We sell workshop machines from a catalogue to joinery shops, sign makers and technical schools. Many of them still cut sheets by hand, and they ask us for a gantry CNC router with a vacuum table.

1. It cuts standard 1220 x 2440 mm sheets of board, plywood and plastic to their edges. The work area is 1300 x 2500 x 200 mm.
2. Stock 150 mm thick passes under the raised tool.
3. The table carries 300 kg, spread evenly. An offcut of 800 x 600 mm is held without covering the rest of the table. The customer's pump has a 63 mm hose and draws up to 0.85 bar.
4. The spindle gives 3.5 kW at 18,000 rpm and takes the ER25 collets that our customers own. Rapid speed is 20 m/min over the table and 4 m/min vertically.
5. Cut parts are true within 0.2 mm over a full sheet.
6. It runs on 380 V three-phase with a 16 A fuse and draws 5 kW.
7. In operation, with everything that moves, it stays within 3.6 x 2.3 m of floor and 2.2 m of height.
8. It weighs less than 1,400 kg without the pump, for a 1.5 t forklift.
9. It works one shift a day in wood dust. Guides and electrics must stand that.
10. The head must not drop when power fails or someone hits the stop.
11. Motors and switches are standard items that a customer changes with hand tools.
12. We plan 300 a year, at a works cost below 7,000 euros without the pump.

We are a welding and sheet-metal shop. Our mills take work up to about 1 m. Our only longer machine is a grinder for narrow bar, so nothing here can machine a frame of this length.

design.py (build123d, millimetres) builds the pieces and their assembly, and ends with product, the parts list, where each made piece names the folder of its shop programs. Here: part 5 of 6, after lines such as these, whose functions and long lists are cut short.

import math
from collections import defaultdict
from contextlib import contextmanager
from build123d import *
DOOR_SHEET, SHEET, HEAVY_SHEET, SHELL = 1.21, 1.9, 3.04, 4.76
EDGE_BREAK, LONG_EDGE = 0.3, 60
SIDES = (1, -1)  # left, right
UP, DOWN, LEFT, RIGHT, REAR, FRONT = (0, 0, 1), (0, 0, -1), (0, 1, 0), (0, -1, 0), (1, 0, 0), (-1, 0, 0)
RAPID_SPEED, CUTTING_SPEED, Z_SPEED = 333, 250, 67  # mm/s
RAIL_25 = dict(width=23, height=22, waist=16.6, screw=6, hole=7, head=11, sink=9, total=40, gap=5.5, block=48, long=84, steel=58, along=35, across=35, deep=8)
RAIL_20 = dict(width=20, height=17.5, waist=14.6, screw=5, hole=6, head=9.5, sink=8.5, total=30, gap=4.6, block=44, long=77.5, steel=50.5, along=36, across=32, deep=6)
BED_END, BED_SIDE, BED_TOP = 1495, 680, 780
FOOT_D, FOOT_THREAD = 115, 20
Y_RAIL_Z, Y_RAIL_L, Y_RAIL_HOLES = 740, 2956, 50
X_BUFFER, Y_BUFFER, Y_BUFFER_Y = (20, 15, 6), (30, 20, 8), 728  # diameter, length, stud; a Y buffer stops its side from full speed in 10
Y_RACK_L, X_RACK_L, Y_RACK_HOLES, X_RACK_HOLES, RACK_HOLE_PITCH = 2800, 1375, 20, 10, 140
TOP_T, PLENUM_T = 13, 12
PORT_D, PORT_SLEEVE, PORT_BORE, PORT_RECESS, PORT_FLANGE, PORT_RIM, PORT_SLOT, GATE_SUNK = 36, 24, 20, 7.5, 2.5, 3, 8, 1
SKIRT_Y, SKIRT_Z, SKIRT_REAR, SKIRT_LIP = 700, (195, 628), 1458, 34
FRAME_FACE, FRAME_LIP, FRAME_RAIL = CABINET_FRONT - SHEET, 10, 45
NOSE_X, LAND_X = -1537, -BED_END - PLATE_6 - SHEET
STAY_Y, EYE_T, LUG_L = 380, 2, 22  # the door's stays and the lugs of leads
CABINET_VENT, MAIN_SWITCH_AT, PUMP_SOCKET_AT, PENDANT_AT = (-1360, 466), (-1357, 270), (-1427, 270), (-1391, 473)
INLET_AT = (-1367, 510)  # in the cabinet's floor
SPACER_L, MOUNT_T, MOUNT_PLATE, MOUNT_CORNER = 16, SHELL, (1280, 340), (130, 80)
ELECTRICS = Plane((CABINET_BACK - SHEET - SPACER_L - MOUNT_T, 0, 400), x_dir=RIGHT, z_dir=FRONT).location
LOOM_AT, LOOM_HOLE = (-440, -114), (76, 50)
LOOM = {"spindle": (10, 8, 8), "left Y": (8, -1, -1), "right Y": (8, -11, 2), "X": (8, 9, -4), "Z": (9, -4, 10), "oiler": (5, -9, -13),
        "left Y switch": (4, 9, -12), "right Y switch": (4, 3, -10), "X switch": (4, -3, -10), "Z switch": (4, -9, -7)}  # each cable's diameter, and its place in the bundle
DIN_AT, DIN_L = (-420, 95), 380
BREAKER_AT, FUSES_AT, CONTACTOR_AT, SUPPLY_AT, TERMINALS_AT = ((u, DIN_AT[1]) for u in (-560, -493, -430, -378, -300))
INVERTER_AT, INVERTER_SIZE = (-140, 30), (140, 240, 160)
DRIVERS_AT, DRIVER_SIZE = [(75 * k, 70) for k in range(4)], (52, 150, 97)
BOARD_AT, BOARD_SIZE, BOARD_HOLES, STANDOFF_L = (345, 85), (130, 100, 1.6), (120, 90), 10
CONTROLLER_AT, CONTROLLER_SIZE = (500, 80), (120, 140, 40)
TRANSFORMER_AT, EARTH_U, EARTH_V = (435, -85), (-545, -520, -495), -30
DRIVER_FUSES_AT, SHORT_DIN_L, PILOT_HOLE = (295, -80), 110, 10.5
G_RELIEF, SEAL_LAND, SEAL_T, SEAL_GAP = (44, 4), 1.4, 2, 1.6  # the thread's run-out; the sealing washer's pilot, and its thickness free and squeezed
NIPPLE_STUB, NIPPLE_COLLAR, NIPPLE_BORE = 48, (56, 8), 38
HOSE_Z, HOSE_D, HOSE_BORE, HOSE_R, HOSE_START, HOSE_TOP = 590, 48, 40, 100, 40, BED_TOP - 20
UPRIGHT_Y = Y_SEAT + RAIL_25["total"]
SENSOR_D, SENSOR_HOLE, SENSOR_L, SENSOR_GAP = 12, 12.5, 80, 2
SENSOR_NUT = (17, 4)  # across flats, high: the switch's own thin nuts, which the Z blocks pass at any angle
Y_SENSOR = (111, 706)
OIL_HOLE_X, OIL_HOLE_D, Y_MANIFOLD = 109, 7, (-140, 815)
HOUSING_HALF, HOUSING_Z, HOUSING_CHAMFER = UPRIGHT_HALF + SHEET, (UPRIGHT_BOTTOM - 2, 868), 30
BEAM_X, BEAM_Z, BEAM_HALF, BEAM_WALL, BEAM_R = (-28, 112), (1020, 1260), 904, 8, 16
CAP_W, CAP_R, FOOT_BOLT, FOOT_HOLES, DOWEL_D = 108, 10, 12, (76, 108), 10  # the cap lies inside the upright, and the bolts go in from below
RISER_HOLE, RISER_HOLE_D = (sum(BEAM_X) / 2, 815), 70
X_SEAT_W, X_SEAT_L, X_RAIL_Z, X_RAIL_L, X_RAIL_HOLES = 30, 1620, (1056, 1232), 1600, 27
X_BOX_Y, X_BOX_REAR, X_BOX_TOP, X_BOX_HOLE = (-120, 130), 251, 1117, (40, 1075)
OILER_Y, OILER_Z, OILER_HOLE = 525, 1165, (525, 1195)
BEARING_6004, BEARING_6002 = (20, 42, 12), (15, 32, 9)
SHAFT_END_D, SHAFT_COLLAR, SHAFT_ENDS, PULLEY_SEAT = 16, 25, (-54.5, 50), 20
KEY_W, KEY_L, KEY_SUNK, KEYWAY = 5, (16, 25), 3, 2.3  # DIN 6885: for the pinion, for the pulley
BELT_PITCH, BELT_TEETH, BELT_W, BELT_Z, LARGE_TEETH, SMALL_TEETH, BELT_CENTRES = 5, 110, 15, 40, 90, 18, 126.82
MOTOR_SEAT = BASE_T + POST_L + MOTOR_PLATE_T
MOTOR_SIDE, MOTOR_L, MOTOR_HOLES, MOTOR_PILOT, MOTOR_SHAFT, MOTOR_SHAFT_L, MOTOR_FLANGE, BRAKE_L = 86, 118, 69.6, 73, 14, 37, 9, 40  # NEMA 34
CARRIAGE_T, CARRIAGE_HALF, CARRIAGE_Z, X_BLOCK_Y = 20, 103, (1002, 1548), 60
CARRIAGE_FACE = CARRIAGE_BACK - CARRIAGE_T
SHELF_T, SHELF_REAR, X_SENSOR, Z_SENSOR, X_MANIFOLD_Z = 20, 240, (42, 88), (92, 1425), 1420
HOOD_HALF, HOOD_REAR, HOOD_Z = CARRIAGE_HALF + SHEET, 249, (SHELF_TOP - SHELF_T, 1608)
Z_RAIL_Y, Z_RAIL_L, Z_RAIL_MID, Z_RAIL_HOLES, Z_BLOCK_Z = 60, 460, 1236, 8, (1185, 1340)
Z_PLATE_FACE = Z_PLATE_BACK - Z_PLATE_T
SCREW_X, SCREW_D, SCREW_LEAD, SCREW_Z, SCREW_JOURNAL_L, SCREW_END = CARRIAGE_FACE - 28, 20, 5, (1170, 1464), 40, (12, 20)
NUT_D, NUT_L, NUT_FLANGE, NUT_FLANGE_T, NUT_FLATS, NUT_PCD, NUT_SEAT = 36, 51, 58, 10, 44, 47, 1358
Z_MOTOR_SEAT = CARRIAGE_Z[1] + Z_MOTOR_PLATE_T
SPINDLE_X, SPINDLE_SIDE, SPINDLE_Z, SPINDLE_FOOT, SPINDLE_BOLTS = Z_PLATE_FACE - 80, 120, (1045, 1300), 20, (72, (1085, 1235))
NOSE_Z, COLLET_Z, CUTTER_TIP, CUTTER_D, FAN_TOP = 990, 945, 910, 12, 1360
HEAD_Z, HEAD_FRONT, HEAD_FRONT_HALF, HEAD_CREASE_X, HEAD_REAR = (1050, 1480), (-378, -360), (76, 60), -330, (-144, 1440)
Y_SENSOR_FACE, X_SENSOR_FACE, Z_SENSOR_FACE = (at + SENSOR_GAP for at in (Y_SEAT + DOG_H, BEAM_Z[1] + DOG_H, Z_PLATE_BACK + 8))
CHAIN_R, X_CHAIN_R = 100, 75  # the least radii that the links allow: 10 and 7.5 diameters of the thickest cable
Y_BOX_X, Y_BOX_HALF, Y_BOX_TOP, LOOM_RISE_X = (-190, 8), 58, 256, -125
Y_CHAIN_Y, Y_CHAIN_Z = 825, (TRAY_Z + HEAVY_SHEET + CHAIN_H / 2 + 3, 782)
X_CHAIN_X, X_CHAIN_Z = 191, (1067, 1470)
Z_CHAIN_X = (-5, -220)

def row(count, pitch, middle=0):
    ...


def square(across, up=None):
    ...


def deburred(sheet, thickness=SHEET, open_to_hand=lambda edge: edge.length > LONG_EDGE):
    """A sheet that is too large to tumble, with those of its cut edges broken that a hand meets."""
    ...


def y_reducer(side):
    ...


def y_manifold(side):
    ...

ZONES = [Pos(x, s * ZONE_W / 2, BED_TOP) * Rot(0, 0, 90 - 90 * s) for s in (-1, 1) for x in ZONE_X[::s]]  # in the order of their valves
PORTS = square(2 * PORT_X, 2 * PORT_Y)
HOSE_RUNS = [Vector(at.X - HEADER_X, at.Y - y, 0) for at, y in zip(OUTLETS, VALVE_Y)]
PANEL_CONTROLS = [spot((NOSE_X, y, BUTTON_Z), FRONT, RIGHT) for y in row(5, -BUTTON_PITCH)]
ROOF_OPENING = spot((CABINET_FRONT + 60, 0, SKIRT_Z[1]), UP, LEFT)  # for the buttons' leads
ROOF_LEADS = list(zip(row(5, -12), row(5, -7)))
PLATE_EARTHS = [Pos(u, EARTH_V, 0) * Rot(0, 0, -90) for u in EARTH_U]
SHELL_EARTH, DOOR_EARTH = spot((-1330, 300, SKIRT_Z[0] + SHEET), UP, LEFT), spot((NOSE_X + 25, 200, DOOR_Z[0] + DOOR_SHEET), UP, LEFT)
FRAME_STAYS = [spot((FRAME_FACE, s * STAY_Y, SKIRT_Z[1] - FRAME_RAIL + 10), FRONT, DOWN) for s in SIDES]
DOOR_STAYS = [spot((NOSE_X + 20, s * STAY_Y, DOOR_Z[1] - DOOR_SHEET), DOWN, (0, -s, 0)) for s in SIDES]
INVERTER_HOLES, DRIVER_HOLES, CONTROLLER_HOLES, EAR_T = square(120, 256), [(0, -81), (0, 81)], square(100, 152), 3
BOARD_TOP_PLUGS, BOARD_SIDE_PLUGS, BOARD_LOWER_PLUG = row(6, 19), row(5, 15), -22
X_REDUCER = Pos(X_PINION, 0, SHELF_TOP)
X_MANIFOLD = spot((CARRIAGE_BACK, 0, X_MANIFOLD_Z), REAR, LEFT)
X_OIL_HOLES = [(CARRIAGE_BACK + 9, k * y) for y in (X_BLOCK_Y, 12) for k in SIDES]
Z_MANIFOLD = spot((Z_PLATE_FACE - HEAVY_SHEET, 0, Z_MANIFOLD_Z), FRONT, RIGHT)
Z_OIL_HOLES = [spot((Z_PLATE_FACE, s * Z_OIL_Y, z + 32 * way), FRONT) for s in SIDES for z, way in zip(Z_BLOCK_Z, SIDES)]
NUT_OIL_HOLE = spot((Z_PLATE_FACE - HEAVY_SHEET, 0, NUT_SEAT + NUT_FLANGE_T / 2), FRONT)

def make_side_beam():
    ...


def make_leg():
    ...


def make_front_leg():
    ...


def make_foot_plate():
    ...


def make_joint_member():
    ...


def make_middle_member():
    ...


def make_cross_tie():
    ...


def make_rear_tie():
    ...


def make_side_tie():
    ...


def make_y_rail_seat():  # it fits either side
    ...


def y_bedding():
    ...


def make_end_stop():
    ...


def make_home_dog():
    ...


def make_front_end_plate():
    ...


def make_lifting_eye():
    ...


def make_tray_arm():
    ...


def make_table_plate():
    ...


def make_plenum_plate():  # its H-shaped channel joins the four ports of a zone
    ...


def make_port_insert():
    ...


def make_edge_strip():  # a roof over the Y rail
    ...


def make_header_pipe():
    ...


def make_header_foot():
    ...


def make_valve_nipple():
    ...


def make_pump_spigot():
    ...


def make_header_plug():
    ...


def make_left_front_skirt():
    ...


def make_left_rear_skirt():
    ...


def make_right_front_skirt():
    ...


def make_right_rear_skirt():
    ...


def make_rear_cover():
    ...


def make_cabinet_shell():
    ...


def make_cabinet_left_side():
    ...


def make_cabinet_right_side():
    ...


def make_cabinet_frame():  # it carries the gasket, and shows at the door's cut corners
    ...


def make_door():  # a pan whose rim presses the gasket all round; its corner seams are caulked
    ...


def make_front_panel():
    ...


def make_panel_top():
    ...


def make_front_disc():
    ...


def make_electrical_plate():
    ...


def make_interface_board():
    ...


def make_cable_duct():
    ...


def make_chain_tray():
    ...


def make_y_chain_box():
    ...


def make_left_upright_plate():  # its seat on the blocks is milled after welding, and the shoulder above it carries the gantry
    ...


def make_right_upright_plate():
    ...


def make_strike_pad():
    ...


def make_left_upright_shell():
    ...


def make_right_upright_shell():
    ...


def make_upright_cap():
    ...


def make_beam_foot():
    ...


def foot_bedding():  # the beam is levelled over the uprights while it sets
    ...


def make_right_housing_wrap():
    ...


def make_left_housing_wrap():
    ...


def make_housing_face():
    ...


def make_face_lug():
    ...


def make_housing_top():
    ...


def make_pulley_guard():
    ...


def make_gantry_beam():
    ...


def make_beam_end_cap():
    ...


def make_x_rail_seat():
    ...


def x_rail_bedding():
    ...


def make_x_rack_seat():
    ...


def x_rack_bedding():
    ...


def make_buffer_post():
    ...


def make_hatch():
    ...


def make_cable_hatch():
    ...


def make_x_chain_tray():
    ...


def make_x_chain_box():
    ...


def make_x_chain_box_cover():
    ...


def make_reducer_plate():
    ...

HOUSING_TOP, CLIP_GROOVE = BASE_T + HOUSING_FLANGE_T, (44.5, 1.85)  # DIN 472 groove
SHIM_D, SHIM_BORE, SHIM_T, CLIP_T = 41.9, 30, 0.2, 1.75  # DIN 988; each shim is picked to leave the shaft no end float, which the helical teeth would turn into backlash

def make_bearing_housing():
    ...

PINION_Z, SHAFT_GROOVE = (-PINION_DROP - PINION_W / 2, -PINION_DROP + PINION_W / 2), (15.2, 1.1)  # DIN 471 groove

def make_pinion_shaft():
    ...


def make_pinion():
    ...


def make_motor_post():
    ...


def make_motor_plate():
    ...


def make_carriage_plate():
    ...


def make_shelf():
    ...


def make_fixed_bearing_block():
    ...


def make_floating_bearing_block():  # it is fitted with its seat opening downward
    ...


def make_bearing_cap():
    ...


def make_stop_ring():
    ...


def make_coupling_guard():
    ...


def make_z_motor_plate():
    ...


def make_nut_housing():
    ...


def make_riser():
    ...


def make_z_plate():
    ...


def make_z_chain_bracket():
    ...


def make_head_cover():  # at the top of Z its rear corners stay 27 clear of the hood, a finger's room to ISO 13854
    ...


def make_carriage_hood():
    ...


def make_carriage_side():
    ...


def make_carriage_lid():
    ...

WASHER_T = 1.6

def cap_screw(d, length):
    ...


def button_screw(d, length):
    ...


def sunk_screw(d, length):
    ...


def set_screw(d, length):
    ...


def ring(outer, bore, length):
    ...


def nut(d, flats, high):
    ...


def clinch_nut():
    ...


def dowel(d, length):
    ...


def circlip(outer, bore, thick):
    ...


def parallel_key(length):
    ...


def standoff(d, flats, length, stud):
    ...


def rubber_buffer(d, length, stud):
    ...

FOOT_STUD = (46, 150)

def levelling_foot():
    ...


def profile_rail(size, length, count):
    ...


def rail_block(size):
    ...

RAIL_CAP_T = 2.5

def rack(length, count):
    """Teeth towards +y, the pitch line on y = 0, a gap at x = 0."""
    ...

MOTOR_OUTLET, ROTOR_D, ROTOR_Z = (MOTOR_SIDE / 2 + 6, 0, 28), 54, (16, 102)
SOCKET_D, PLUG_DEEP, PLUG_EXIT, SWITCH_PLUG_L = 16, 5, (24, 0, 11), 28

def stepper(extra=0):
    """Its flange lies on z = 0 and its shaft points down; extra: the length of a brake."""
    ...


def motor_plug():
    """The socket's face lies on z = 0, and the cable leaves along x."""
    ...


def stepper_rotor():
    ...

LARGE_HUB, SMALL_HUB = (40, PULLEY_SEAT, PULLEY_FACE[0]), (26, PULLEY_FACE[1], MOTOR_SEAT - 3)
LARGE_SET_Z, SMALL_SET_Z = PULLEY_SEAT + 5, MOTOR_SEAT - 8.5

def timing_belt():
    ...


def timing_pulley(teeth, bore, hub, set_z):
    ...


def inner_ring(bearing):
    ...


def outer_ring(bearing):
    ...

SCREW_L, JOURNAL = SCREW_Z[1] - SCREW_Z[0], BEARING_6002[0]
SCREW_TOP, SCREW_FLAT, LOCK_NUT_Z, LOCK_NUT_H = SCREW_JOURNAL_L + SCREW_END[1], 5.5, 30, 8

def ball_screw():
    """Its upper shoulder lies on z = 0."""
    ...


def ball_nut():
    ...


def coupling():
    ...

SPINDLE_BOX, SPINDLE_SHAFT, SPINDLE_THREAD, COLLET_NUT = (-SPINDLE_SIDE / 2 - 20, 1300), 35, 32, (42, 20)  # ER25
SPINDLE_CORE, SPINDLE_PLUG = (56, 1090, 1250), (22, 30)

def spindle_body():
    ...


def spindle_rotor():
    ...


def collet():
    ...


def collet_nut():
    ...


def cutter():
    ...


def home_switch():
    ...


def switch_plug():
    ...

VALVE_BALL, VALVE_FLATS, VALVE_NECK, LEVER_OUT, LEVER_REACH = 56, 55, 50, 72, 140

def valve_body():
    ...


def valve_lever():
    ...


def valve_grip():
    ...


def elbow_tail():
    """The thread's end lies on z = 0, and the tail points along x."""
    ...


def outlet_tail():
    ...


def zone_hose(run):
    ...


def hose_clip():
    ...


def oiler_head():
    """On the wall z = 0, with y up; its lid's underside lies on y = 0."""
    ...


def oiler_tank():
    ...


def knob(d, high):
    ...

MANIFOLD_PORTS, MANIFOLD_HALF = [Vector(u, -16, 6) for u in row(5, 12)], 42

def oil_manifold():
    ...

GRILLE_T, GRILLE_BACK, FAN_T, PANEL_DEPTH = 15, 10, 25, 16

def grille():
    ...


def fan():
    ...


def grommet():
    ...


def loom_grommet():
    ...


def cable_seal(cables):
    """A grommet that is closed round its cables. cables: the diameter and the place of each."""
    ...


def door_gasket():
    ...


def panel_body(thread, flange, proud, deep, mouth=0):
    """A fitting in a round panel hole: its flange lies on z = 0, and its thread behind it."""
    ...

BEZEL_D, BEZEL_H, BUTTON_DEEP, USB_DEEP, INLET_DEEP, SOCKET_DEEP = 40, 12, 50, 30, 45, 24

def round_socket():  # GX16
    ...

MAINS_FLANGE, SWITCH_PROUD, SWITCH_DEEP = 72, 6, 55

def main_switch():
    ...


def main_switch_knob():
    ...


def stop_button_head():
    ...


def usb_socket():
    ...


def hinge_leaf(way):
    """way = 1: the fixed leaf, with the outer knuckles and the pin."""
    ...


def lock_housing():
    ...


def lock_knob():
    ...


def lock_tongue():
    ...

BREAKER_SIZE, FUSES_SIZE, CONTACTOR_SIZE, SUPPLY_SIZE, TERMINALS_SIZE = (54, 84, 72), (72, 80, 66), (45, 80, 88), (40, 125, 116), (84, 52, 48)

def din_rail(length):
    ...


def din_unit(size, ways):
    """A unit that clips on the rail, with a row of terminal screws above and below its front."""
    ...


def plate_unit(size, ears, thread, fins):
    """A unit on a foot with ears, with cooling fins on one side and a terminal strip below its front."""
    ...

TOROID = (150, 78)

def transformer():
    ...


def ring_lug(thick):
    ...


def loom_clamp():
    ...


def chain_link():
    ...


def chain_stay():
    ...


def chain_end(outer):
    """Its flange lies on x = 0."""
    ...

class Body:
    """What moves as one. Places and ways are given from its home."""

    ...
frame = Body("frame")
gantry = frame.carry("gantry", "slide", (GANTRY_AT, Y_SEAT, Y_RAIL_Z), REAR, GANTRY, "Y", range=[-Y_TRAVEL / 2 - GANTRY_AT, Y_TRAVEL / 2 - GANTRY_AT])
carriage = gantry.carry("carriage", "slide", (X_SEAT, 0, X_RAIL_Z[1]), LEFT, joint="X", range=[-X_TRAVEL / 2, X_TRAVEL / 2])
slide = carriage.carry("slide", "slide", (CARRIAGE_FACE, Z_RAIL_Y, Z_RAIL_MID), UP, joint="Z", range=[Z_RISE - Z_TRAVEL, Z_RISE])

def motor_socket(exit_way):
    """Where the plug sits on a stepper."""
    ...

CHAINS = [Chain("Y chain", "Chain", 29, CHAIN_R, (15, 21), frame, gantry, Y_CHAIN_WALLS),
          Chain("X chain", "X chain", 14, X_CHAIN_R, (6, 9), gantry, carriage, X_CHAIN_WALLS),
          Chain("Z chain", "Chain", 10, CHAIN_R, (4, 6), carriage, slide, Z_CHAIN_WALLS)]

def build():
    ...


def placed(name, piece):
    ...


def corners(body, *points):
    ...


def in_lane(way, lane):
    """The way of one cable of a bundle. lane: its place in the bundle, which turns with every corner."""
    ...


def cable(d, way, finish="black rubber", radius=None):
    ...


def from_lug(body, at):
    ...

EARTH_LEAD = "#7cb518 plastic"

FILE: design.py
def lay_cables():
    plate, (y_chain, x_chain, z_chain) = frame.at(ELECTRICS), CHAINS
    door = Body("door")
    (loom_u, loom_v), beam_run, hood_run = LOOM_AT, (RISER_HOLE[0], X_BOX_HOLE[1]), HOOD_Z[1] - 52
    to_housing = [*corners(plate, (loom_u + 130, loom_v, 80), (loom_u, loom_v, 80)),
                  *corners(frame, (LOOM_RISE_X, -loom_u, 400 + loom_v), (LOOM_RISE_X, -loom_u, 80), (LOOM_RISE_X, Y_CHAIN_Y, 80), (LOOM_RISE_X, Y_CHAIN_Y, Y_CHAIN_Z[0])), *y_chain.way()]
    to_beam = to_housing + corners(gantry, (115, Y_CHAIN_Y, Y_CHAIN_Z[1]), (115, Y_CHAIN_Y, 880), (*RISER_HOLE, 940), (*RISER_HOLE, beam_run[1]))
    to_hood = to_beam + corners(gantry, (beam_run[0], *X_BOX_HOLE), (X_CHAIN_X, X_BOX_HOLE[0], X_CHAIN_Z[0])) + x_chain.way() + corners(carriage, (X_CHAIN_X, -64, X_CHAIN_Z[1]), (X_CHAIN_X, -64, hood_run))
    to_slide = to_hood + corners(carriage, (Z_CHAIN_X[0], 0, hood_run)) + z_chain.way()
    across = corners(gantry, (beam_run[0], -RISER_HOLE[1], beam_run[1]), (beam_run[0], -RISER_HOLE[1], 930))

    def field(name, start, trunk, further, end, finish="black rubber"):
        """From its terminal at the lower or side edge of a unit, along the trunk, which it leaves on the run to further."""
        (u, v, w), (d, *lane) = start[-1], LOOM[name]
        low = -135 - abs(u) / 40
        head = corners(plate, *start, (u, low, w), (loom_u + 215, low, w))
        return cable(d, head + in_lane(trunk + further, plate.way((0, *lane)))[:-1] + end, finish, max(3.3 * d, 20))

    def jumper(d, a, b, level, finish="black plastic"):
        """Between two terminals on the plate, by way of a level run."""
        return cable(d, corners(plate, a, (a[0], level, a[2]), (b[0], level, b[2]), b), finish)

    def lower(at, size, across=0, out=None):
        return (at[0] + across, at[1] - size[1] / 2, out or size[2] / 2)

    def upper(at, size, across=0, out=None):
        return (at[0] + across, at[1] + size[1] / 2, out or size[2] / 2)

    def to_terminals(d, way, across, out):
        """From a fitting in a wall or in the front panel."""
        end = upper(TERMINALS_AT, TERMINALS_SIZE, across, out)
        return cable(d, way + corners(plate, (end[0], 170 + out, 150), (end[0], 170 + out, out), end))

    drivers = [[lower(at, DRIVER_SIZE, 6, 70)] for at in DRIVERS_AT]
    inputs = [[(BOARD_AT[0] - BOARD_SIZE[0] / 2 - out, BOARD_AT[1] + v, STANDOFF_L + 6) for out in (0, 25)] for v in BOARD_SIDE_PLUGS]
    brake, *outputs, supply = [(BOARD_AT[0] + u, BOARD_AT[1] + BOARD_SIZE[1] / 2, STANDOFF_L + 6) for u in BOARD_TOP_PLUGS]
    to_inverter = (BOARD_AT[0] + BOARD_LOWER_PLUG, BOARD_AT[1] - BOARD_SIZE[1] / 2)
    outlet = lambda body, way, run: corners(body.at(motor_socket(way)), (PLUG_EXIT[0] + run, *PLUG_EXIT[1:]), PLUG_EXIT)
    y_outlet = lambda s: outlet(gantry.at(y_reducer(s) * Pos(BELT_CENTRES, 0, MOTOR_SEAT)), (0, s, 0), 45)
    behind = SENSOR_L + SWITCH_PLUG_L
    y_switch = lambda s: corners(gantry, (Y_SENSOR[0], s * 870, Y_SENSOR[1]), (Y_SENSOR[0], s * (Y_SENSOR_FACE + behind), Y_SENSOR[1]))
    x_switch, z_switch = (*X_SENSOR, X_SENSOR_FACE + behind), (Z_SENSOR_FACE + behind, *Z_SENSOR)
    inlet_top, switch_back, (core_u, core_v) = SKIRT_Z[0] + INLET_DEEP, SKIRT_Y - SWITCH_DEEP, TRANSFORMER_AT
    spindle_plug = (SPINDLE_X + SPINDLE_BOX[0], 0, SPINDLE_BOX[1] + SPINDLE_PLUG[1])
    in_hood = corners(carriage, (100, -64, hood_run))
    behind_oiler = lambda y, z: corners(gantry, (60, OILER_HOLE[0] + y, OILER_HOLE[1] + z), (BEAM_X[1], OILER_HOLE[0] + y, OILER_HOLE[1] + z))
    cables = [
        field("spindle", [lower(INVERTER_AT, INVERTER_SIZE, 30, 110)], to_slide, corners(slide, (Z_CHAIN_X[1], 0, 1390)),
              corners(slide, (Z_CHAIN_X[1], 0, 1390), (spindle_plug[0], 0, 1390), spindle_plug), "grey rubber"),
        field("left Y", drivers[0], to_beam[:-4], to_beam[-4:-3], corners(gantry, (140, Y_CHAIN_Y, Y_CHAIN_Z[1])) + y_outlet(1), "grey rubber"),
        field("right Y", drivers[1], to_beam + across[:1], across[1:], across[1:] + y_outlet(-1), "grey rubber"),
        field("X", drivers[2], to_hood[:-1], to_hood[-1:], corners(carriage, (X_CHAIN_X, -64, 1545)) + outlet(carriage.at(X_REDUCER * Pos(BELT_CENTRES, 0, MOTOR_SEAT)), UP, 110), "grey rubber"),
        field("Z", drivers[3], to_hood, in_hood, corners(carriage, (60, -64, hood_run)) + outlet(carriage.at(Pos(SCREW_X, 0, Z_MOTOR_SEAT)), RIGHT, 45), "grey rubber"),
        field("left Y switch", inputs[0], to_housing, to_beam[-4:-3], corners(gantry, (160, Y_CHAIN_Y, Y_CHAIN_Z[1]), (160, 870, Y_SENSOR[1])) + y_switch(1)),
        field("right Y switch", inputs[1], to_beam + across[:1], across[1:], across[1:] + corners(gantry, (Y_SENSOR[0], -870, 860)) + y_switch(-1)),
        field("X switch", inputs[2], to_hood, in_hood, in_hood + corners(carriage, (*X_SENSOR, 1530), x_switch)),
        field("Z switch", inputs[3], to_hood, in_hood, corners(carriage, (90, -70, hood_run), (10, Z_SENSOR[0], 1520), (10, *Z_SENSOR), z_switch)),
        field("oiler", inputs[4], to_beam, across[:1], corners(gantry, (beam_run[0], OILER_HOLE[0] + 60, beam_run[1])) + behind_oiler(0, 5)),
        cable(12, corners(frame, (*INLET_AT, inlet_top), (*INLET_AT, MAIN_SWITCH_AT[1] + 12), (INLET_AT[0], switch_back, MAIN_SWITCH_AT[1] + 12))),
        cable(12, corners(frame, *((MAIN_SWITCH_AT[0] + 10, y, MAIN_SWITCH_AT[1] - 10) for y in (switch_back, -BREAKER_AT[0]))) + corners(plate, (BREAKER_AT[0], -20, 45), lower(BREAKER_AT, BREAKER_SIZE, 0, 45))),
        jumper(8, upper(BREAKER_AT, BREAKER_SIZE, -10, 40), upper(CONTACTOR_AT, CONTACTOR_SIZE, 0, 40), 180),
        jumper(6, upper(BREAKER_AT, BREAKER_SIZE, 16, 20), upper(FUSES_AT, FUSES_SIZE, -18, 20), 165),
        jumper(5, lower(FUSES_AT, FUSES_SIZE, -18, 40), lower(SUPPLY_AT, SUPPLY_SIZE, -10, 40), 5),
        jumper(6, lower(CONTACTOR_AT, CONTACTOR_SIZE, -10, 25), lower(FUSES_AT, FUSES_SIZE, 18, 25), 30),
        cable(8, corners(plate, lower(CONTACTOR_AT, CONTACTOR_SIZE, 10, 55), (CONTACTOR_AT[0] + 10, -30, 55), (-240, -30, 130), (-240, -120, 130), (INVERTER_AT[0] - 40, -120, 130), lower(INVERTER_AT, INVERTER_SIZE, -40, 130))),
        cable(6, corners(plate, upper(FUSES_AT, FUSES_SIZE, 18, 25), (FUSES_AT[0] + 18, 167, 25), (-222, 167, 25), (-222, core_v - 45, 25), (core_u - 60, core_v - 45, 25))),
        jumper(8, (core_u, core_v + TOROID[0] / 2, 45), upper(DRIVER_FUSES_AT, FUSES_SIZE, 0, 45), 17),
        *[jumper(5, lower(DRIVER_FUSES_AT, FUSES_SIZE, u, 28 + 6 * k), lower(at, DRIVER_SIZE, 6, 28 + 6 * k), -140) for k, (at, u) in enumerate(zip(DRIVERS_AT, row(4, 18)))],
        jumper(4, lower(SUPPLY_AT, SUPPLY_SIZE, 0, 25), lower(TERMINALS_AT, TERMINALS_SIZE, -30, 25), 12, "red plastic"),
        jumper(4, lower(CONTACTOR_AT, CONTACTOR_SIZE, 0, 10), lower(TERMINALS_AT, TERMINALS_SIZE, -15, 10), 10, "red plastic"),
        jumper(5, upper(TERMINALS_AT, TERMINALS_SIZE, 36, 16), supply, 205, "red plastic"),
        cable(4, corners(plate, brake, (brake[0], 165, brake[2]), (268, 165, 60), (268, -25, 60), (drivers[3][0][0], -25, 70), *drivers[3])),
        *[jumper(4, outputs[3 - k], upper(at, DRIVER_SIZE, 6, 20), 195 - 6 * k) for k, at in enumerate(DRIVERS_AT)],
        cable(4, corners(plate, (*to_inverter, 16), (to_inverter[0], -25, 16), (INVERTER_AT[0] + INVERTER_SIZE[0] / 2, -25, 16))),
        cable(6, corners(plate, (BOARD_AT[0] + BOARD_SIZE[0] / 2, BOARD_AT[1], 18), (CONTROLLER_AT[0] - CONTROLLER_SIZE[0] / 2, BOARD_AT[1], 18)), "grey plastic"),
        cable(4, from_lug(plate, PLATE_EARTHS[0]) + corners(frame, *((INLET_AT[0] + 12, INLET_AT[1] + 12, inlet_top + rise) for rise in (30, 0))), EARTH_LEAD),
        cable(4, from_lug(plate, PLATE_EARTHS[1]) + corners(frame, (-1330, -EARTH_U[1], 230)) + from_lug(frame, SHELL_EARTH)[::-1], EARTH_LEAD),
        cable(4, from_lug(plate, PLATE_EARTHS[2]) + corners(frame, (-1410, 450, 340), (-1465, 290, 340)) + corners(door, (NOSE_X + 25, 260, 300)) + from_lug(door, DOOR_EARTH)[::-1], EARTH_LEAD),
        *[cable(3, from_lug(frame, fixed)[:1] + corners(frame, (FRAME_FACE - 3.5, s * STAY_Y, 350)) + corners(door, (NOSE_X + 15, s * (STAY_Y - 52), 350)) + from_lug(door, moving)[::-1], "steel")
          for s, fixed, moving in zip(SIDES, FRAME_STAYS, DOOR_STAYS)],
        cable(5, corners(frame, (PENDANT_AT[0], SOCKET_DEEP - SKIRT_Y, PENDANT_AT[1])) + corners(plate, (610, PENDANT_AT[1] - 400, ELECTRICS.position.X - PENDANT_AT[0]), (610, PENDANT_AT[1] - 400, 20), (CONTROLLER_AT[0] + CONTROLLER_SIZE[0] / 2, PENDANT_AT[1] - 400, 20))),
        to_terminals(4, corners(frame, (PUMP_SOCKET_AT[0], SKIRT_Y - SOCKET_DEEP, PUMP_SOCKET_AT[1]), (PUMP_SOCKET_AT[0], 620, PUMP_SOCKET_AT[1]), (PUMP_SOCKET_AT[0], 620, 578)), -36, 8),
        to_terminals(3, corners(frame, (CABINET_VENT[0], SKIRT_Y - SHEET - FAN_T, CABINET_VENT[1]), (CABINET_VENT[0], 640, CABINET_VENT[1]), (CABINET_VENT[0] - 45, 640, 584)), -24, 14)]
    for k, (at, y) in enumerate(zip(PANEL_CONTROLS, row(5, -12))):
        back, drop = at.position + Vector(USB_DEEP if k == 2 else BUTTON_DEEP, 0, 0), ROOF_OPENING.position.X + 7 * (k - 2)
        way = corners(frame, back, (drop, back.Y, back.Z), *([(drop, y, back.Z)] if k != 2 else []), (drop, y, 585))
        end = upper(CONTROLLER_AT, CONTROLLER_SIZE)
        cables.append(cable(4, way + corners(plate, (end[0], 190, 150), (end[0], 190, end[2]), end)) if k == 2 else to_terminals(4, way, 9 * k - 12, 20 + k))
    # Oil tubes go to all twelve blocks and to the ball nut; spare outlets are plugged. The racks are greased by hand.
    oil = lambda way: cables.append(cable(4, way, "clear plastic"))
    feed = lambda k: behind_oiler(5 - 5 * k, -3)[::-1]
    port = lambda body, at, k: corners(body.at(at), MANIFOLD_PORTS[k], MANIFOLD_PORTS[k] + Vector(0, -18, 0))
    end_port = lambda body, at, k: corners(body.at(at), (k * MANIFOLD_HALF, 0, 6), (k * (MANIFOLD_HALF + 24), 0, 6))
    for k, s in enumerate(SIDES):
        oil(feed(2 * k) + corners(gantry, (15, s * RISER_HOLE[1] + 18, 1110), (15, s * RISER_HOLE[1] + 18, 900), (Y_MANIFOLD[0], s * 790, 875)) + corners(gantry.at(y_manifold(s)), (0, 0, 45), (0, 0, 12)))
        for way, out in zip(SIDES, (782, 776)):
            x = way * OIL_HOLE_X
            oil(port(gantry, y_manifold(s), 2 - s * way) + corners(gantry, *[(Y_MANIFOLD[0], s * out, 852)] * (way > 0), (x, s * out, 852), (x, s * out, Y_RAIL_Z), (x, s * (UPRIGHT_Y - 1), Y_RAIL_Z)))
        (x, y), (_, inner) = X_OIL_HOLES[k::2]
        oil(port(carriage, X_MANIFOLD, 2 + 2 * s) + corners(carriage, (x, y, 1350), (x, y, X_RAIL_Z[1] + RAIL_20["block"] / 2)))
        oil(port(carriage, X_MANIFOLD, 2 + s) + corners(carriage, (x, inner, 1350), (x, inner, 1120), (x, s * 5, X_RAIL_Z[0]), (x, s * (X_BLOCK_Y - RAIL_20["long"] / 2), X_RAIL_Z[0])))
        for i, hole in enumerate(Z_OIL_HOLES[2 * k:2 * k + 2]):
            (_, y, z), out, side = hole.position, Z_PLATE_FACE - 23 + 6 * i, CARRIAGE_FACE - 17
            oil(port(slide, Z_MANIFOLD, 2 - s * (1 + i)) + corners(slide, (out, y, 1370 + 10 * i), (out, y, z), (side, y, z), (side, s * (Z_RAIL_Y + RAIL_20["block"] / 2 - 1), z)))
    oil(port(slide, Z_MANIFOLD, 2) + corners(slide.at(NUT_OIL_HOLE), (0, 0, 16)) + corners(slide, (SCREW_X - NUT_FLATS / 2, 0, NUT_OIL_HOLE.position.Z)))
    x_way = corners(gantry, (60, 100, 1100), (beam_run[0], *X_BOX_HOLE), (X_CHAIN_X, X_BOX_HOLE[0], X_CHAIN_Z[0])) + to_hood[len(to_beam) + 2:] + in_hood
    oil(feed(1) + in_lane(x_way, Vector(18, 0, 0))[:-1] + corners(carriage, (60, -85, 1530), (-20, -40, 1470)) + corners(carriage.at(X_MANIFOLD), (0, 0, 45), (0, 0, 12)))
    z_way = corners(carriage, (Z_CHAIN_X[0], 0, 1540)) + z_chain.way() + corners(slide, (Z_CHAIN_X[1], 0, 1440))
    oil(end_port(carriage, X_MANIFOLD, 1) + in_lane(z_way, Vector(0, 20, 0)) + end_port(slide, Z_MANIFOLD, -1)[::-1])
    return cables


def cutting_job():
    """The spindle ramps in, cuts two sides and a half round at 15 m/min, lifts and returns."""
    deep = BED_TOP + PLENUM_T + TOP_T + 1 - CUTTER_TIP
    path = [(0, 0, 0), (0, -100, deep / 2), *((-y, -200, deep) for y in (0, 125, 250, 375)),
            *((-375 - 200 * math.sin(math.radians(a)), -200 * math.cos(math.radians(a)), deep) for a in range(30, 181, 30)),
            (-250, 200, deep), (-125, 100, deep / 2), (0, 0, 0)]
    moves, turned_through = [], 0
    for before, (y, x, z) in zip(path, path[1:]):
        seconds = round(max(math.dist(before[:2], (y, x)) / CUTTING_SPEED, abs(z - before[2]) / Z_SPEED), 2)
        turned_through += 900 * seconds
        links = {name: angle for chain, moved in zip(CHAINS, (y, -x, z)) for name, angle in chain.pose(moved).items()}
        moves.append({"move": {"Y": round(y, 3), "X": round(x, 3), "Z": z, "spindle": round(turned_through), **links}, "seconds": seconds, "steady": True})
    return moves


# ================================================================ the list of pieces
PAINTED, COATED, ANODISED = ("mild steel S235", "white paint"), ("steel DC01", "white paint"), ("aluminium 6061-T6", "anodised aluminium")
GREY_STEEL, BLACK_PVC = ("mild steel S235", "#8c8e90 paint"), ("PVC", "#2a2a2a plastic")
SCREW_STANDARD = {"Cap": "ISO4762", "Button": "ISO7380", "Sunk": "ISO10642", "Set": "ISO4026"}
STEPPER = "NEMA stepper motor 34, 86 x 118, keyed shaft 14, 8.5 N m, 6 A, with M16 socket"
BRAKE_STEPPER = STEPPER + ", with 24 V power-off brake 2 N m"
BALL_SCREW = "ball screw and nut 20 x 5, thread 294 long, 15.2 kN"
SPINDLE = "air-cooled spindle motor 3.5 kW, 380 V 7.2 A, 18000 rpm, 1.9 N m, ER25"
VALVE = "full-bore ball valve G1 1/2 with a 140 lever, DN 40"
OILER_UNIT = "electric lubrication pump with timer, 2 l tank, 24 V 20 W"
SWITCH_BUTTON, START_BUTTON, STOP_BUTTON = "latching push button switch 22 mm, 1 NO, 6 A", "push button switch 22 mm, 1 NO, 6 A", "emergency stop button 22 mm, twist release, 2 NC, 6 A"
HINGE = "torque hinge 80 x 86, 9 N m, with stop at 90 degrees, for M5"
LOCK = "key-locking quarter-turn cam lock with wing knob and detent, M22, grip 45"
MAIN_SWITCH = "main switch-disconnector with padlockable knob and detent, 3 poles, 400 V 25 A, M50 panel mount"
CHAIN, X_CHAIN = (f"cable chain, pitch 66, 60 x 42 inside, R{radius}, with snap-in stays, and end brackets with strain relief" for radius in (CHAIN_R, X_CHAIN_R))
EPOXY = "steel-filled epoxy resin for bedding machine ways, 150 MPa"


def made(stuff, *names):
    return {name: {"folder": name.lower().replace(" ", "_"), "material": stuff[0], "finish": stuff[1]} for name in names}


def bought(name, material, finish, grams, *threads, **words):
    return {"bought": name, "material": material, "finish": finish, "grams": grams, **({"threads": list(threads)} if threads else {}), **words}


def male(d, pitch, start, end):
    return {"male": True, "d": d, "pitch": pitch, "from": [0, 0, start], "to": [0, 0, end]}


def female(d, pitch, start, end):
    return {"male": False, "d": d, "pitch": pitch, "from": list(start), "to": list(end)}


def socket_thread():
    return {**female(SOCKET_D, 1, MOTOR_OUTLET, (MOTOR_SIDE / 2, *MOTOR_OUTLET[1:])), "male": True}


def panel_thread(d, pitch):
    return male(d, pitch, 0, -PANEL_DEPTH)


def block_threads(size, pitch):
    return [female(size["screw"], pitch, (x, y, size["total"]), (x, y, size["total"] - size["deep"])) for x, y in square(size["along"], size["across"])]


def hose(run):
    length = round(run.length - HOSE_START + HOSE_TOP - HOSE_Z - (2 - math.pi / 2) * HOSE_R, -1)
    return bought(f"spiral suction hose 40 x 48, {length:.0f} long", "rubber EPDM", "black rubber", round(0.6 * length))


if __name__ == "__main__":
    build()
    assembly = Compound(children=[
        *placed("Side beam", make_side_beam()),  # Side beam
        *placed("Joint member", make_joint_member()),  # Joint member
        *placed("Middle member", make_middle_member()),  # Middle member
        *placed("Front leg", make_front_leg()),  # Front leg
        *placed("Leg", make_leg()),  # Leg
        *placed("Cross tie", make_cross_tie()),  # Cross tie
        *placed("Rear tie", make_rear_tie()),  # Rear tie
        *placed("Side tie", make_side_tie()),  # Side tie
        *placed("Foot plate", make_foot_plate()),  # Foot plate
        *placed("Front end plate", make_front_end_plate()),  # Front end plate
        *placed("Y rail seat", make_y_rail_seat()),  # Y rail seat
        *placed("Home dog", make_home_dog()),  # Home dog
        *placed("Lifting eye", make_lifting_eye()),  # Lifting eye
        *placed("Tray arm", make_tray_arm()),  # Tray arm
        *placed("End stop", make_end_stop()),  # End stop
        *placed("Left upright plate", make_left_upright_plate()),  # Left upright plate
        *placed("Right upright plate", make_right_upright_plate()),  # Right upright plate
        *placed("Strike pad", make_strike_pad()),  # Strike pad
        *placed("Left upright shell", make_left_upright_shell()),  # Left upright shell
        *placed("Right upright shell", make_right_upright_shell()),  # Right upright shell
        *placed("Upright cap", make_upright_cap()),  # Upright cap
        *placed("Gantry beam", make_gantry_beam()),  # Gantry beam
        *placed("Beam end cap", make_beam_end_cap()),  # Beam end cap
        *placed("Beam foot", make_beam_foot()),  # Beam foot
        *placed("X rail seat", make_x_rail_seat()),  # X rail seat
        *placed("X rack seat", make_x_rack_seat()),  # X rack seat
        *placed("Buffer post", make_buffer_post()),  # Buffer post
        *placed("Cable duct", make_cable_duct()),  # Cable duct
        *placed("Face lug", make_face_lug()),  # Face lug
        *placed("Left front skirt", deburred(make_left_front_skirt())),  # Left front skirt
        *placed("Left rear skirt", deburred(make_left_rear_skirt())),  # Left rear skirt
        *placed("Right front skirt", deburred(make_right_front_skirt())),  # Right front skirt
        *placed("Right rear skirt", deburred(make_right_rear_skirt())),  # Right rear skirt
        *placed("Rear cover", deburred(make_rear_cover())),  # Rear cover
        *placed("Cabinet shell", deburred(make_cabinet_shell())),  # Cabinet shell
        *placed("Cabinet left side", deburred(make_cabinet_left_side())),  # Cabinet left side
        *placed("Cabinet right side", deburred(make_cabinet_right_side())),  # Cabinet right side
        *placed("Door", deburred(make_door(), DOOR_SHEET)),  # Door
        *placed("Front panel", deburred(make_front_panel())),  # Front panel
        *placed("Panel top", deburred(make_panel_top())),  # Panel top
        *placed("Chain tray", deburred(make_chain_tray(), HEAVY_SHEET)),  # Chain tray
        *placed("Y chain box", make_y_chain_box()),  # Y chain box
        *placed("Left housing wrap", deburred(make_left_housing_wrap())),  # Left housing wrap
        *placed("Right housing wrap", deburred(make_right_housing_wrap())),  # Right housing wrap
        *placed("Housing face", deburred(make_housing_face(), SHEET, lambda edge: edge.is_closed or edge.length > LONG_EDGE and edge.center().Z > HOUSING_Z[0] + HOUSING_CHAMFER)),  # Housing face
        *placed("Housing top", deburred(make_housing_top())),  # Housing top
        *placed("Pulley guard", make_pulley_guard()),  # Pulley guard
        *placed("Hatch", make_hatch()),  # Hatch
        *placed("Cable hatch", make_cable_hatch()),  # Cable hatch
        *placed("X chain box", make_x_chain_box()),  # X chain box
        *placed("X chain tray", deburred(make_x_chain_tray())),  # X chain tray
        *placed("X chain box cover", make_x_chain_box_cover()),  # X chain box cover
        *placed("Z chain bracket", make_z_chain_bracket()),  # Z chain bracket
        *placed("Head cover", deburred(make_head_cover(), SHEET, lambda edge: edge.center().X > HEAD_REAR[0] - 1)),  # Head cover
        *placed("Carriage hood", deburred(make_carriage_hood())),  # Carriage hood
        *placed("Carriage side", deburred(make_carriage_side())),  # Carriage side
        *placed("Carriage lid", deburred(make_carriage_lid())),  # Carriage lid
        *placed("Coupling guard", make_coupling_guard()),  # Coupling guard
        *placed("Reducer plate", make_reducer_plate()),  # Reducer plate
        *placed("Bearing housing", make_bearing_housing()),  # Bearing housing
        *placed("Motor post", make_motor_post()),  # Motor post
        *placed("Motor plate", make_motor_plate()),  # Motor plate
        *placed("Carriage plate", make_carriage_plate()),  # Carriage plate
        *placed("Shelf", make_shelf()),  # Shelf
        *placed("Fixed bearing block", make_fixed_bearing_block()),  # Fixed bearing block
        *placed("Floating bearing block", make_floating_bearing_block()),  # Floating bearing block
        *placed("Bearing cap", make_bearing_cap()),  # Bearing cap
        *placed("Z motor plate", make_z_motor_plate()),  # Z motor plate
        *placed("Nut housing", make_nut_housing()),  # Nut housing
        *placed("Riser", make_riser()),  # Riser
        *placed("Z plate", make_z_plate()),  # Z plate
        *placed("Header pipe", make_header_pipe()),  # Header pipe
        *placed("Valve nipple", make_valve_nipple()),  # Valve nipple
        *placed("Pump spigot", make_pump_spigot()),  # Pump spigot
        *placed("Header plug", make_header_plug()),  # Header plug
        *placed("Header foot", make_header_foot()),  # Header foot
        *placed("Table plate", make_table_plate()),  # Table plate
        *placed("Plenum plate", make_plenum_plate()),  # Plenum plate
        *placed("Cabinet frame", deburred(make_cabinet_frame())),  # Cabinet frame
        *placed("Port insert", make_port_insert()),  # Port insert
        *placed("Front disc", make_front_disc()),  # Front disc
        *placed("Edge strip", make_edge_strip()),  # Edge strip
        *placed("Electrical plate", make_electrical_plate()),  # Electrical plate
        *placed("Interface board", make_interface_board()),  # Interface board
        *placed("Pinion shaft", make_pinion_shaft()),  # Pinion shaft
        *placed("Pinion", make_pinion()),  # Pinion
        *placed("Stop ring", make_stop_ring()),  # Stop ring
        *placed("Y seat bedding", y_bedding()),  # Y seat bedding
        *placed("X rail bedding", x_rail_bedding()),  # X rail bedding
        *placed("X rack bedding", x_rack_bedding()),  # X rack bedding
        *placed("Foot bedding", foot_bedding()),  # Foot bedding
        *placed("Levelling foot", levelling_foot()),  # Levelling foot
        *placed("Foot nut", nut(20, 30, 18)),  # Foot nut
        *placed("Clinch nut M5", clinch_nut()),  # Clinch nut M5
        *placed("Washer M6", ring(12, 6.4, WASHER_T)),  # Washer M6
        *placed("Washer M8", ring(16, 8.4, WASHER_T)),  # Washer M8
        *placed("Dowel", dowel(DOWEL_D, 30)),  # Dowel
        *placed("Pulley key", parallel_key(KEY_L[1])),  # Pulley key
        *placed("Pinion key", parallel_key(KEY_L[0])),  # Pinion key
        *placed("Bearing shim", ring(SHIM_D, SHIM_BORE, SHIM_T)),  # Bearing shim
        *placed("Bore circlip", circlip(CLIP_GROOVE[0], 36, CLIP_T)),  # Bore circlip
        *placed("Shaft circlip 16", circlip(20, SHAFT_GROOVE[0], 1)),  # Shaft circlip 16
        *placed("Shaft circlip 15", circlip(19, 14.3, 1)),  # Shaft circlip 15
        *placed("Buffer", rubber_buffer(*X_BUFFER)),  # Buffer
        *placed("Y buffer", rubber_buffer(*Y_BUFFER)),  # Y buffer
        *placed("Y rail", profile_rail(RAIL_25, Y_RAIL_L, Y_RAIL_HOLES)),  # Y rail
        *placed("Y block", rail_block(RAIL_25)),  # Y block
        *placed("X rail", profile_rail(RAIL_20, X_RAIL_L, X_RAIL_HOLES)),  # X rail
        *placed("X block", rail_block(RAIL_20)),  # X block
        *placed("Z rail", profile_rail(RAIL_20, Z_RAIL_L, Z_RAIL_HOLES)),  # Z rail
        *placed("Z block", rail_block(RAIL_20)),  # Z block
        *placed("Rail cap", ring(RAIL_20["head"], 0.5, RAIL_CAP_T)),  # Rail cap
        *placed("Y rack", rack(Y_RACK_L, Y_RACK_HOLES)),  # Y rack
        *placed("X rack", rack(X_RACK_L, X_RACK_HOLES)),  # X rack
        *placed("Stepper", stepper()),  # Stepper
        *placed("Stepper rotor", stepper_rotor()),  # Stepper rotor
        *placed("Z stepper", stepper(BRAKE_L)),  # Z stepper
        *placed("Z stepper rotor", stepper_rotor()),  # Z stepper rotor
        *placed("Motor plug", motor_plug()),  # Motor plug
        *placed("Large pulley", timing_pulley(LARGE_TEETH, SHAFT_END_D, LARGE_HUB, LARGE_SET_Z)),  # Large pulley
        *placed("Small pulley", timing_pulley(SMALL_TEETH, MOTOR_SHAFT, SMALL_HUB, SMALL_SET_Z)),  # Small pulley
        *placed("Timing belt", timing_belt()),  # Timing belt
        *placed("Bearing 6004 inner", inner_ring(BEARING_6004)),  # Bearing 6004 inner
        *placed("Bearing 6004 outer", outer_ring(BEARING_6004)),  # Bearing 6004 outer
        *placed("Bearing 6002 inner", inner_ring(BEARING_6002)),  # Bearing 6002 inner
        *placed("Bearing 6002 outer", outer_ring(BEARING_6002)),  # Bearing 6002 outer
        *placed("Bearing 7002 inner", inner_ring(BEARING_6002)),  # Bearing 7002 inner
        *placed("Bearing 7002 outer", outer_ring(BEARING_6002)),  # Bearing 7002 outer
        *placed("Ball screw", ball_screw()),  # Ball screw
        *placed("Ball nut", ball_nut()),  # Ball nut
        *placed("Bearing spacer", ring(20.4, JOURNAL + 0.1, LOCK_NUT_Z - 2 * BEARING_6002[2])),  # Bearing spacer
        *placed("Bearing lock nut", nut(JOURNAL, 22, LOCK_NUT_H)),  # Bearing lock nut
        *placed("Coupling", coupling()),  # Coupling
        *placed("Spindle", spindle_body()),  # Spindle
        *placed("Spindle rotor", spindle_rotor()),  # Spindle rotor
        *placed("Collet", collet()),  # Collet
        *placed("Collet nut", collet_nut()),  # Collet nut
        *placed("Cutter", cutter()),  # Cutter
        *placed("Home switch", home_switch()),  # Home switch
        *placed("Switch plug", switch_plug()),  # Switch plug
        *placed("Switch nut", nut(SENSOR_D, *SENSOR_NUT)),  # Switch nut
        *placed("Valve body", valve_body()),  # Valve body
        *placed("Valve lever", valve_lever()),  # Valve lever
        *placed("Valve grip", valve_grip()),  # Valve grip
        *placed("Sealing washer", ring(VALVE_FLATS, NIPPLE_STUB, SEAL_T)),  # Sealing washer
        *placed("Elbow tail", elbow_tail()),  # Elbow tail
        *placed("Outlet tail", outlet_tail()),  # Outlet tail
        *placed("Zone hose 1", zone_hose(HOSE_RUNS[0])),  # Zone hose 1
        *placed("Zone hose 2", zone_hose(HOSE_RUNS[1])),  # Zone hose 2
        *placed("Zone hose 3", zone_hose(HOSE_RUNS[2])),  # Zone hose 3
        *placed("Zone hose 4", zone_hose(HOSE_RUNS[3])),  # Zone hose 4
        *placed("Zone hose 5", zone_hose(HOSE_RUNS[4])),  # Zone hose 5
        *placed("Zone hose 6", zone_hose(HOSE_RUNS[5])),  # Zone hose 6
        *placed("Hose clip", hose_clip()),  # Hose clip
        *placed("Oiler head", oiler_head()),  # Oiler head
        *placed("Oiler tank", oiler_tank()),  # Oiler tank
        *placed("Oiler cap", knob(38, 14)),  # Oiler cap
        *placed("Oiler gauge", knob(42, 6)),  # Oiler gauge
        *placed("Oil manifold", oil_manifold()),  # Oil manifold
        *placed("Grille", grille()),  # Grille

        *placed("Cabinet fan", fan()),  # Cabinet fan
        *placed("Blind grommet", grommet()),  # Blind grommet
        *placed("Loom grommet", loom_grommet()),  # Loom grommet
        *placed("Loom seal", cable_seal([(d, -b, a) for d, a, b in LOOM.values()])),  # Loom seal
        *placed("Roof seal", cable_seal([(4, *at) for at in ROOF_LEADS])),  # Roof seal
        *placed("Door gasket", door_gasket()),  # Door gasket
        *placed("Main switch", main_switch()),  # Main switch
        *placed("Main switch knob", main_switch_knob()),  # Main switch knob
        *placed("Mains inlet", panel_body(50, MAINS_FLANGE, 14, INLET_DEEP, 50)),  # Mains inlet
        *placed("Control socket", round_socket()),  # Control socket
        *placed("Pump socket", round_socket()),  # Pump socket
        *placed("USB socket", usb_socket()),  # USB socket
        *placed("Switch button", panel_body(22, BEZEL_D, BEZEL_H, BUTTON_DEEP, 26.4)),  # Switch button
        *placed("Switch button head", knob(26, 18)),  # Switch button head
        *placed("Start button", panel_body(22, BEZEL_D, BEZEL_H, BUTTON_DEEP, 26.4)),  # Start button
        *placed("Start button head", knob(26, 24)),  # Start button head
        *placed("Stop button", panel_body(22, BEZEL_D, BEZEL_H, BUTTON_DEEP, 26.4)),  # Stop button
        *placed("Stop button head", stop_button_head()),  # Stop button head
        *placed("Panel nut M16", nut(16, 19, 2.5)),  # Panel nut M16
        *placed("Panel nut M22", nut(22, 26, 2.5)),  # Panel nut M22
        *placed("Panel nut M50", nut(50, 60, 6)),  # Panel nut M50
        *placed("Hinge fixed leaf", hinge_leaf(1)),  # Hinge fixed leaf
        *placed("Hinge door leaf", hinge_leaf(-1)),  # Hinge door leaf
        *placed("Lock housing", lock_housing()),  # Lock housing
        *placed("Lock knob", lock_knob()),  # Lock knob
        *placed("Lock tongue", lock_tongue()),  # Lock tongue
        *placed("Cabinet standoff", standoff(8, 17, SPACER_L, 10)),  # Cabinet standoff
        *placed("Standoff", standoff(3, 5.5, STANDOFF_L, 6)),  # Standoff
        *placed("Stay eye", ring_lug(EYE_T)),  # Stay eye
        *placed("Loom clamp", loom_clamp()),  # Loom clamp
        *placed("Earth lug", ring_lug(1)),  # Earth lug
        *placed("Toothed lock washer", ring(10, 5.3, 1)),  # Toothed lock washer
        *placed("DIN rail", din_rail(DIN_L)),  # DIN rail
        *placed("Short DIN rail", din_rail(SHORT_DIN_L)),  # Short DIN rail
        *placed("Breaker", din_unit(BREAKER_SIZE, 3)),  # Breaker
        *placed("Fuse holder", din_unit(FUSES_SIZE, 4)),  # Fuse holder
        *placed("Driver fuse holder", din_unit(FUSES_SIZE, 4)),  # Driver fuse holder
        *placed("Contactor", din_unit(CONTACTOR_SIZE, 4)),  # Contactor
        *placed("Power supply", din_unit(SUPPLY_SIZE, 4)),  # Power supply
        *placed("Terminal strip", din_unit(TERMINALS_SIZE, 12)),  # Terminal strip
        *placed("Inverter", plate_unit(INVERTER_SIZE, INVERTER_HOLES, 5, 8)),  # Inverter
        *placed("Stepper driver", plate_unit(DRIVER_SIZE, DRIVER_HOLES, 4, 9)),  # Stepper driver
        *placed("Controller", plate_unit(CONTROLLER_SIZE, CONTROLLER_HOLES, 4, 0)),  # Controller
        *placed("Transformer", transformer()),  # Transformer
        *placed("Chain link", chain_link()),  # Chain link
        *placed("Chain stay", chain_stay()),  # Chain stay
        *placed("Chain fixed end", chain_end(False)),  # Chain fixed end
        *placed("Chain moving end", chain_end(True)),  # Chain moving end
        *placed("X chain link", chain_link()),  # X chain link
        *placed("X chain stay", chain_stay()),  # X chain stay
        *placed("X chain fixed end", chain_end(False)),  # X chain fixed end
        *placed("X chain moving end", chain_end(True)),  # X chain moving end
        *placed("Button screw M4x10", button_screw(4, 10)),  # Button screw M4x10
        *placed("Button screw M5x8", button_screw(5, 8)),  # Button screw M5x8
        *placed("Button screw M5x8 with thread lock", button_screw(5, 8)),  # Button screw M5x8 with thread lock
        *placed("Button screw M5x10 with thread lock", button_screw(5, 10)),  # Button screw M5x10 with thread lock
        *placed("Button screw M5x10", button_screw(5, 10)),  # Button screw M5x10
        *placed("Button screw M5x12 with thread lock", button_screw(5, 12)),  # Button screw M5x12 with thread lock
        *placed("Button screw M6x12 with thread lock", button_screw(6, 12)),  # Button screw M6x12 with thread lock
        *placed("Button screw M6x16 with thread lock", button_screw(6, 16)),  # Button screw M6x16 with thread lock
        *placed("Cap screw M3x6", cap_screw(3, 6)),  # Cap screw M3x6
        *placed("Cap screw M4x16", cap_screw(4, 16)),  # Cap screw M4x16
        *placed("Cap screw M4x35", cap_screw(4, 35)),  # Cap screw M4x35
        *placed("Cap screw M5x16", cap_screw(5, 16)),  # Cap screw M5x16
        *placed("Cap screw M5x20", cap_screw(5, 20)),  # Cap screw M5x20
        *placed("Cap screw M5x30", cap_screw(5, 30)),  # Cap screw M5x30
        *placed("Cap screw M5x45", cap_screw(5, 45)),  # Cap screw M5x45
        *placed("Cap screw M6x20", cap_screw(6, 20)),  # Cap screw M6x20
        *placed("Cap screw M6x20 with thread lock", cap_screw(6, 20)),  # Cap screw M6x20 with thread lock
        *placed("Cap screw M6x30", cap_screw(6, 30)),  # Cap screw M6x30
        *placed("Cap screw M6x35", cap_screw(6, 35)),  # Cap screw M6x35
        *placed("Cap screw M6x55", cap_screw(6, 55)),  # Cap screw M6x55
        *placed("Cap screw M6x60", cap_screw(6, 60)),  # Cap screw M6x60
        *placed("Cap screw M6x65", cap_screw(6, 65)),  # Cap screw M6x65
        *placed("Cap screw M8x16", cap_screw(8, 16)),  # Cap screw M8x16
        *placed("Cap screw M8x25", cap_screw(8, 25)),  # Cap screw M8x25
        *placed("Cap screw M8x25 with thread lock", cap_screw(8, 25)),  # Cap screw M8x25 with thread lock
        *placed("Cap screw M8x30", cap_screw(8, 30)),  # Cap screw M8x30
        *placed("Cap screw M8x40", cap_screw(8, 40)),  # Cap screw M8x40
        *placed("Cap screw M12x35", cap_screw(12, 35)),  # Cap screw M12x35
        *placed("Set screw M5x6 with thread lock", set_screw(5, 6)),  # Set screw M5x6 with thread lock
        *placed("Set screw M5x10 with thread lock", set_screw(5, 10)),  # Set screw M5x10 with thread lock
        *placed("Set screw M5x12 with thread lock", set_screw(5, 12)),  # Set screw M5x12 with thread lock
        *placed("Sunk screw M4x30", sunk_screw(4, 30)),  # Sunk screw M4x30
        *placed("Sunk screw M4x35 with thread lock", sunk_screw(4, 35)),  # Sunk screw M4x35 with thread lock
    ])

    zone_port = (ZONES[0] * Pos(*PORTS[0], PLENUM_T + TOP_T - PORT_RECESS)).position
    product = {
        "name": "CNC router, moving gantry, 1300 x 2500, with vacuum table",
        "yearly": 300,
        "pieces": {
            **made(PAINTED, "Side beam", "Joint member", "Middle member", "Front leg", "Leg", "Cross tie", "Rear tie", "Side tie", "Foot plate", "Front end plate", "Y rail seat",
                   "Home dog", "Lifting eye", "Tray arm", "End stop", "Left upright plate", "Right upright plate", "Strike pad", "Left upright shell",
                   "Right upright shell", "Upright cap", "Gantry beam", "Beam end cap", "Beam foot", "X rail seat", "X rack seat", "Buffer post", "Cable duct", "Face lug"),
            **made(COATED, "Left front skirt", "Left rear skirt", "Right front skirt", "Right rear skirt", "Rear cover", "Cabinet shell", "Cabinet left side", "Cabinet right side", "Door",
                   "Front panel", "Panel top", "Chain tray", "Y chain box", "Left housing wrap", "Right housing wrap", "Housing face", "Housing top", "Pulley guard", "Hatch", "Cable hatch",
                   "X chain box", "X chain tray", "X chain box cover", "Z chain bracket", "Head cover", "Carriage hood", "Carriage side", "Carriage lid", "Coupling guard"),
            **made(ANODISED, "Reducer plate", "Bearing housing", "Motor post", "Motor plate", "Carriage plate", "Shelf", "Fixed bearing block", "Floating bearing block", "Bearing cap",
                   "Z motor plate", "Nut housing", "Riser", "Z plate"),
            **made(GREY_STEEL, "Header pipe", "Valve nipple", "Pump spigot", "Header plug", "Header foot"),
            **made(BLACK_PVC, "Table plate", "Plenum plate"),
            **made(("steel DC01", "grey paint"), "Cabinet frame"),
            **made(("PVC", "#4c9a1e plastic"), "Port insert"),
            **made(("PVC", "#2c3a72 plastic"), "Front disc"),
            **made(("aluminium 6063-T6", "#e01818 paint"), "Edge strip"),
            **made(("mild steel S235", "zinc steel"), "Electrical plate"),
            **made(("FR4", "green plastic"), "Interface board"),
            **made(("steel C45", "bright steel"), "Pinion shaft"),
            **made(("case-hardening steel 16MnCr5", "bright steel"), "Pinion"),
            **made(("rubber NBR", "black rubber"), "Stop ring"),
            **{name: bought(EPOXY, "epoxy resin", "dark grey plastic", grams) for name, grams in (("Y seat bedding", 1440), ("X rail bedding", 260), ("X rack bedding", 210), ("Foot bedding", 75))},
            "Levelling foot": bought("levelling foot M20 x 100, base 115, rubber pad, 1500 kg", "steel", "blackened steel", 1100, male(FOOT_THREAD, 2.5, *FOOT_STUD)),
            "Foot nut": {"bought": "ISO4032 M20"},
            "Clinch nut M5": {"bought": "CLINCH M5"},
            "Washer M6": {"bought": "ISO7089 M6"},
            "Washer M8": {"bought": "ISO7089 M8"},
            "Dowel": {"bought": "ISO2338 10x30"},
            "Pulley key": bought("round-ended key 5 x 5 x 25 to DIN 6885", "steel C45", "bright steel", 5),
            "Pinion key": bought("round-ended key 5 x 5 x 16 to DIN 6885", "steel C45", "bright steel", 3),
            "Bearing shim": bought("shim ring 30 x 42 x 0.2, steel, DIN 988", "steel", "bright steel", 1.1),
            "Bore circlip": bought("internal circlip for a 42 bore, 1.75 thick, to DIN 472", "spring steel", "blackened steel", 5.4, flexible=True),
            "Shaft circlip 16": bought("external circlip for a 16 shaft, 1 thick, to DIN 471", "spring steel", "blackened steel", 0.8),
            "Shaft circlip 15": bought("external circlip for a 15 shaft, 1 thick, to DIN 471", "spring steel", "blackened steel", 0.7),
            "Buffer": bought("rubber buffer 20 x 15, one stud M6 x 12", "rubber", "black rubber", 12, male(6, 1, 0, -12)),
            "Y buffer": bought("rubber buffer 30 x 20, one stud M8 x 16", "rubber", "black rubber", 32, male(8, 1.25, 0, -16)),
            "Y rail": bought("profile rail and blocks 25, standard, 2956 long, 26.5 kN", "bearing steel", "bright steel", 9500),
            "Y block": bought("profile rail and blocks 25, standard, 2956 long, 26.5 kN", "bearing steel", "grey steel", 510, *block_threads(RAIL_25, 1)),
            "X rail": bought("profile rail and blocks 20, standard, 1600 long, 17.8 kN", "bearing steel", "bright steel", 3540),
            "X block": bought("profile rail and blocks 20, standard, 1600 long, 17.8 kN", "bearing steel", "grey steel", 300, *block_threads(RAIL_20, 0.8)),
            "Z rail": bought("profile rail and blocks 20, standard, 460 long, 17.8 kN", "bearing steel", "bright steel", 1015),
            "Z block": bought("profile rail and blocks 20, standard, 460 long, 17.8 kN", "bearing steel", "grey steel", 300, *block_threads(RAIL_20, 0.8)),
            "Rail cap": bought("hole cap C5 for a size 20 guideway", "PA6", "#2e9a3c plastic", 0.2),
            "Y rack": bought("helical rack, module 1.25, right hand, 22 x 25, 2800 long, teeth hardened and ground", "steel C45", "bright steel", 11250),
            "X rack": bought("helical rack, module 1.25, right hand, 22 x 25, 1375 long, teeth hardened and ground", "steel C45", "bright steel", 5530),
            "Stepper": bought(STEPPER, "laminated steel", "black paint", 2550, socket_thread()),
            "Stepper rotor": bought(STEPPER, "steel", "bright steel", 1250),
            "Z stepper": bought(BRAKE_STEPPER, "laminated steel", "black paint", 3350, socket_thread()),
            "Z stepper rotor": bought(BRAKE_STEPPER, "steel", "bright steel", 1250),
            "Motor plug": bought("angled cable plug M16, keyed, with coupling ring, 6 poles and earth, 8 A", "zinc", "nickel", 40, female(SOCKET_D, 1, (0, 0, -PLUG_DEEP), (0, 0, 0))),
            "Large pulley": bought("timing pulley HTD 5M, 90 teeth, 15 mm belt, bore 16, keyway", "aluminium", "aluminium", 850, female(5, 0.8, (0, 20, LARGE_SET_Z), (0, 8, LARGE_SET_Z))),
            "Small pulley": bought("timing pulley HTD 5M, 18 teeth, 15 mm belt, bore 14, keyway", "steel", "blackened steel", 90, female(5, 0.8, (0, 13, SMALL_SET_Z), (0, 7, SMALL_SET_Z))),
            "Timing belt": bought("timing belt HTD 5M, 550 long, 15 wide", "rubber", "black rubber", 32, flexible=True),
            "Bearing 6004 inner": {"bought": "BEARING 6004"},
            "Bearing 6004 outer": {"bought": "BEARING 6004"},
            "Bearing 6002 inner": {"bought": "BEARING 6002"},
            "Bearing 6002 outer": {"bought": "BEARING 6002"},
            "Bearing 7002 inner": bought("angular contact ball bearing 7002, 15 x 32 x 9, sealed, for pairing", "bearing steel", "bright steel", 11),
            "Bearing 7002 outer": bought("angular contact ball bearing 7002, 15 x 32 x 9, sealed, for pairing", "bearing steel", "bright steel", 20),
            "Ball screw": bought(BALL_SCREW, "bearing steel", "bright steel", 800, male(JOURNAL, 1, SCREW_JOURNAL_L, SCREW_JOURNAL_L - 12)),
            "Ball nut": bought(BALL_SCREW, "bearing steel", "grey steel", 340),
            "Bearing spacer": bought("spacer sleeve 15 x 20 x 12, ground", "steel", "bright steel", 14),
            "Bearing lock nut": bought("precision lock nut M15x1, 22 across flats", "steel", "blackened steel", 16, female(JOURNAL, 1, (0, 0, 0), (0, 0, LOCK_NUT_H))),
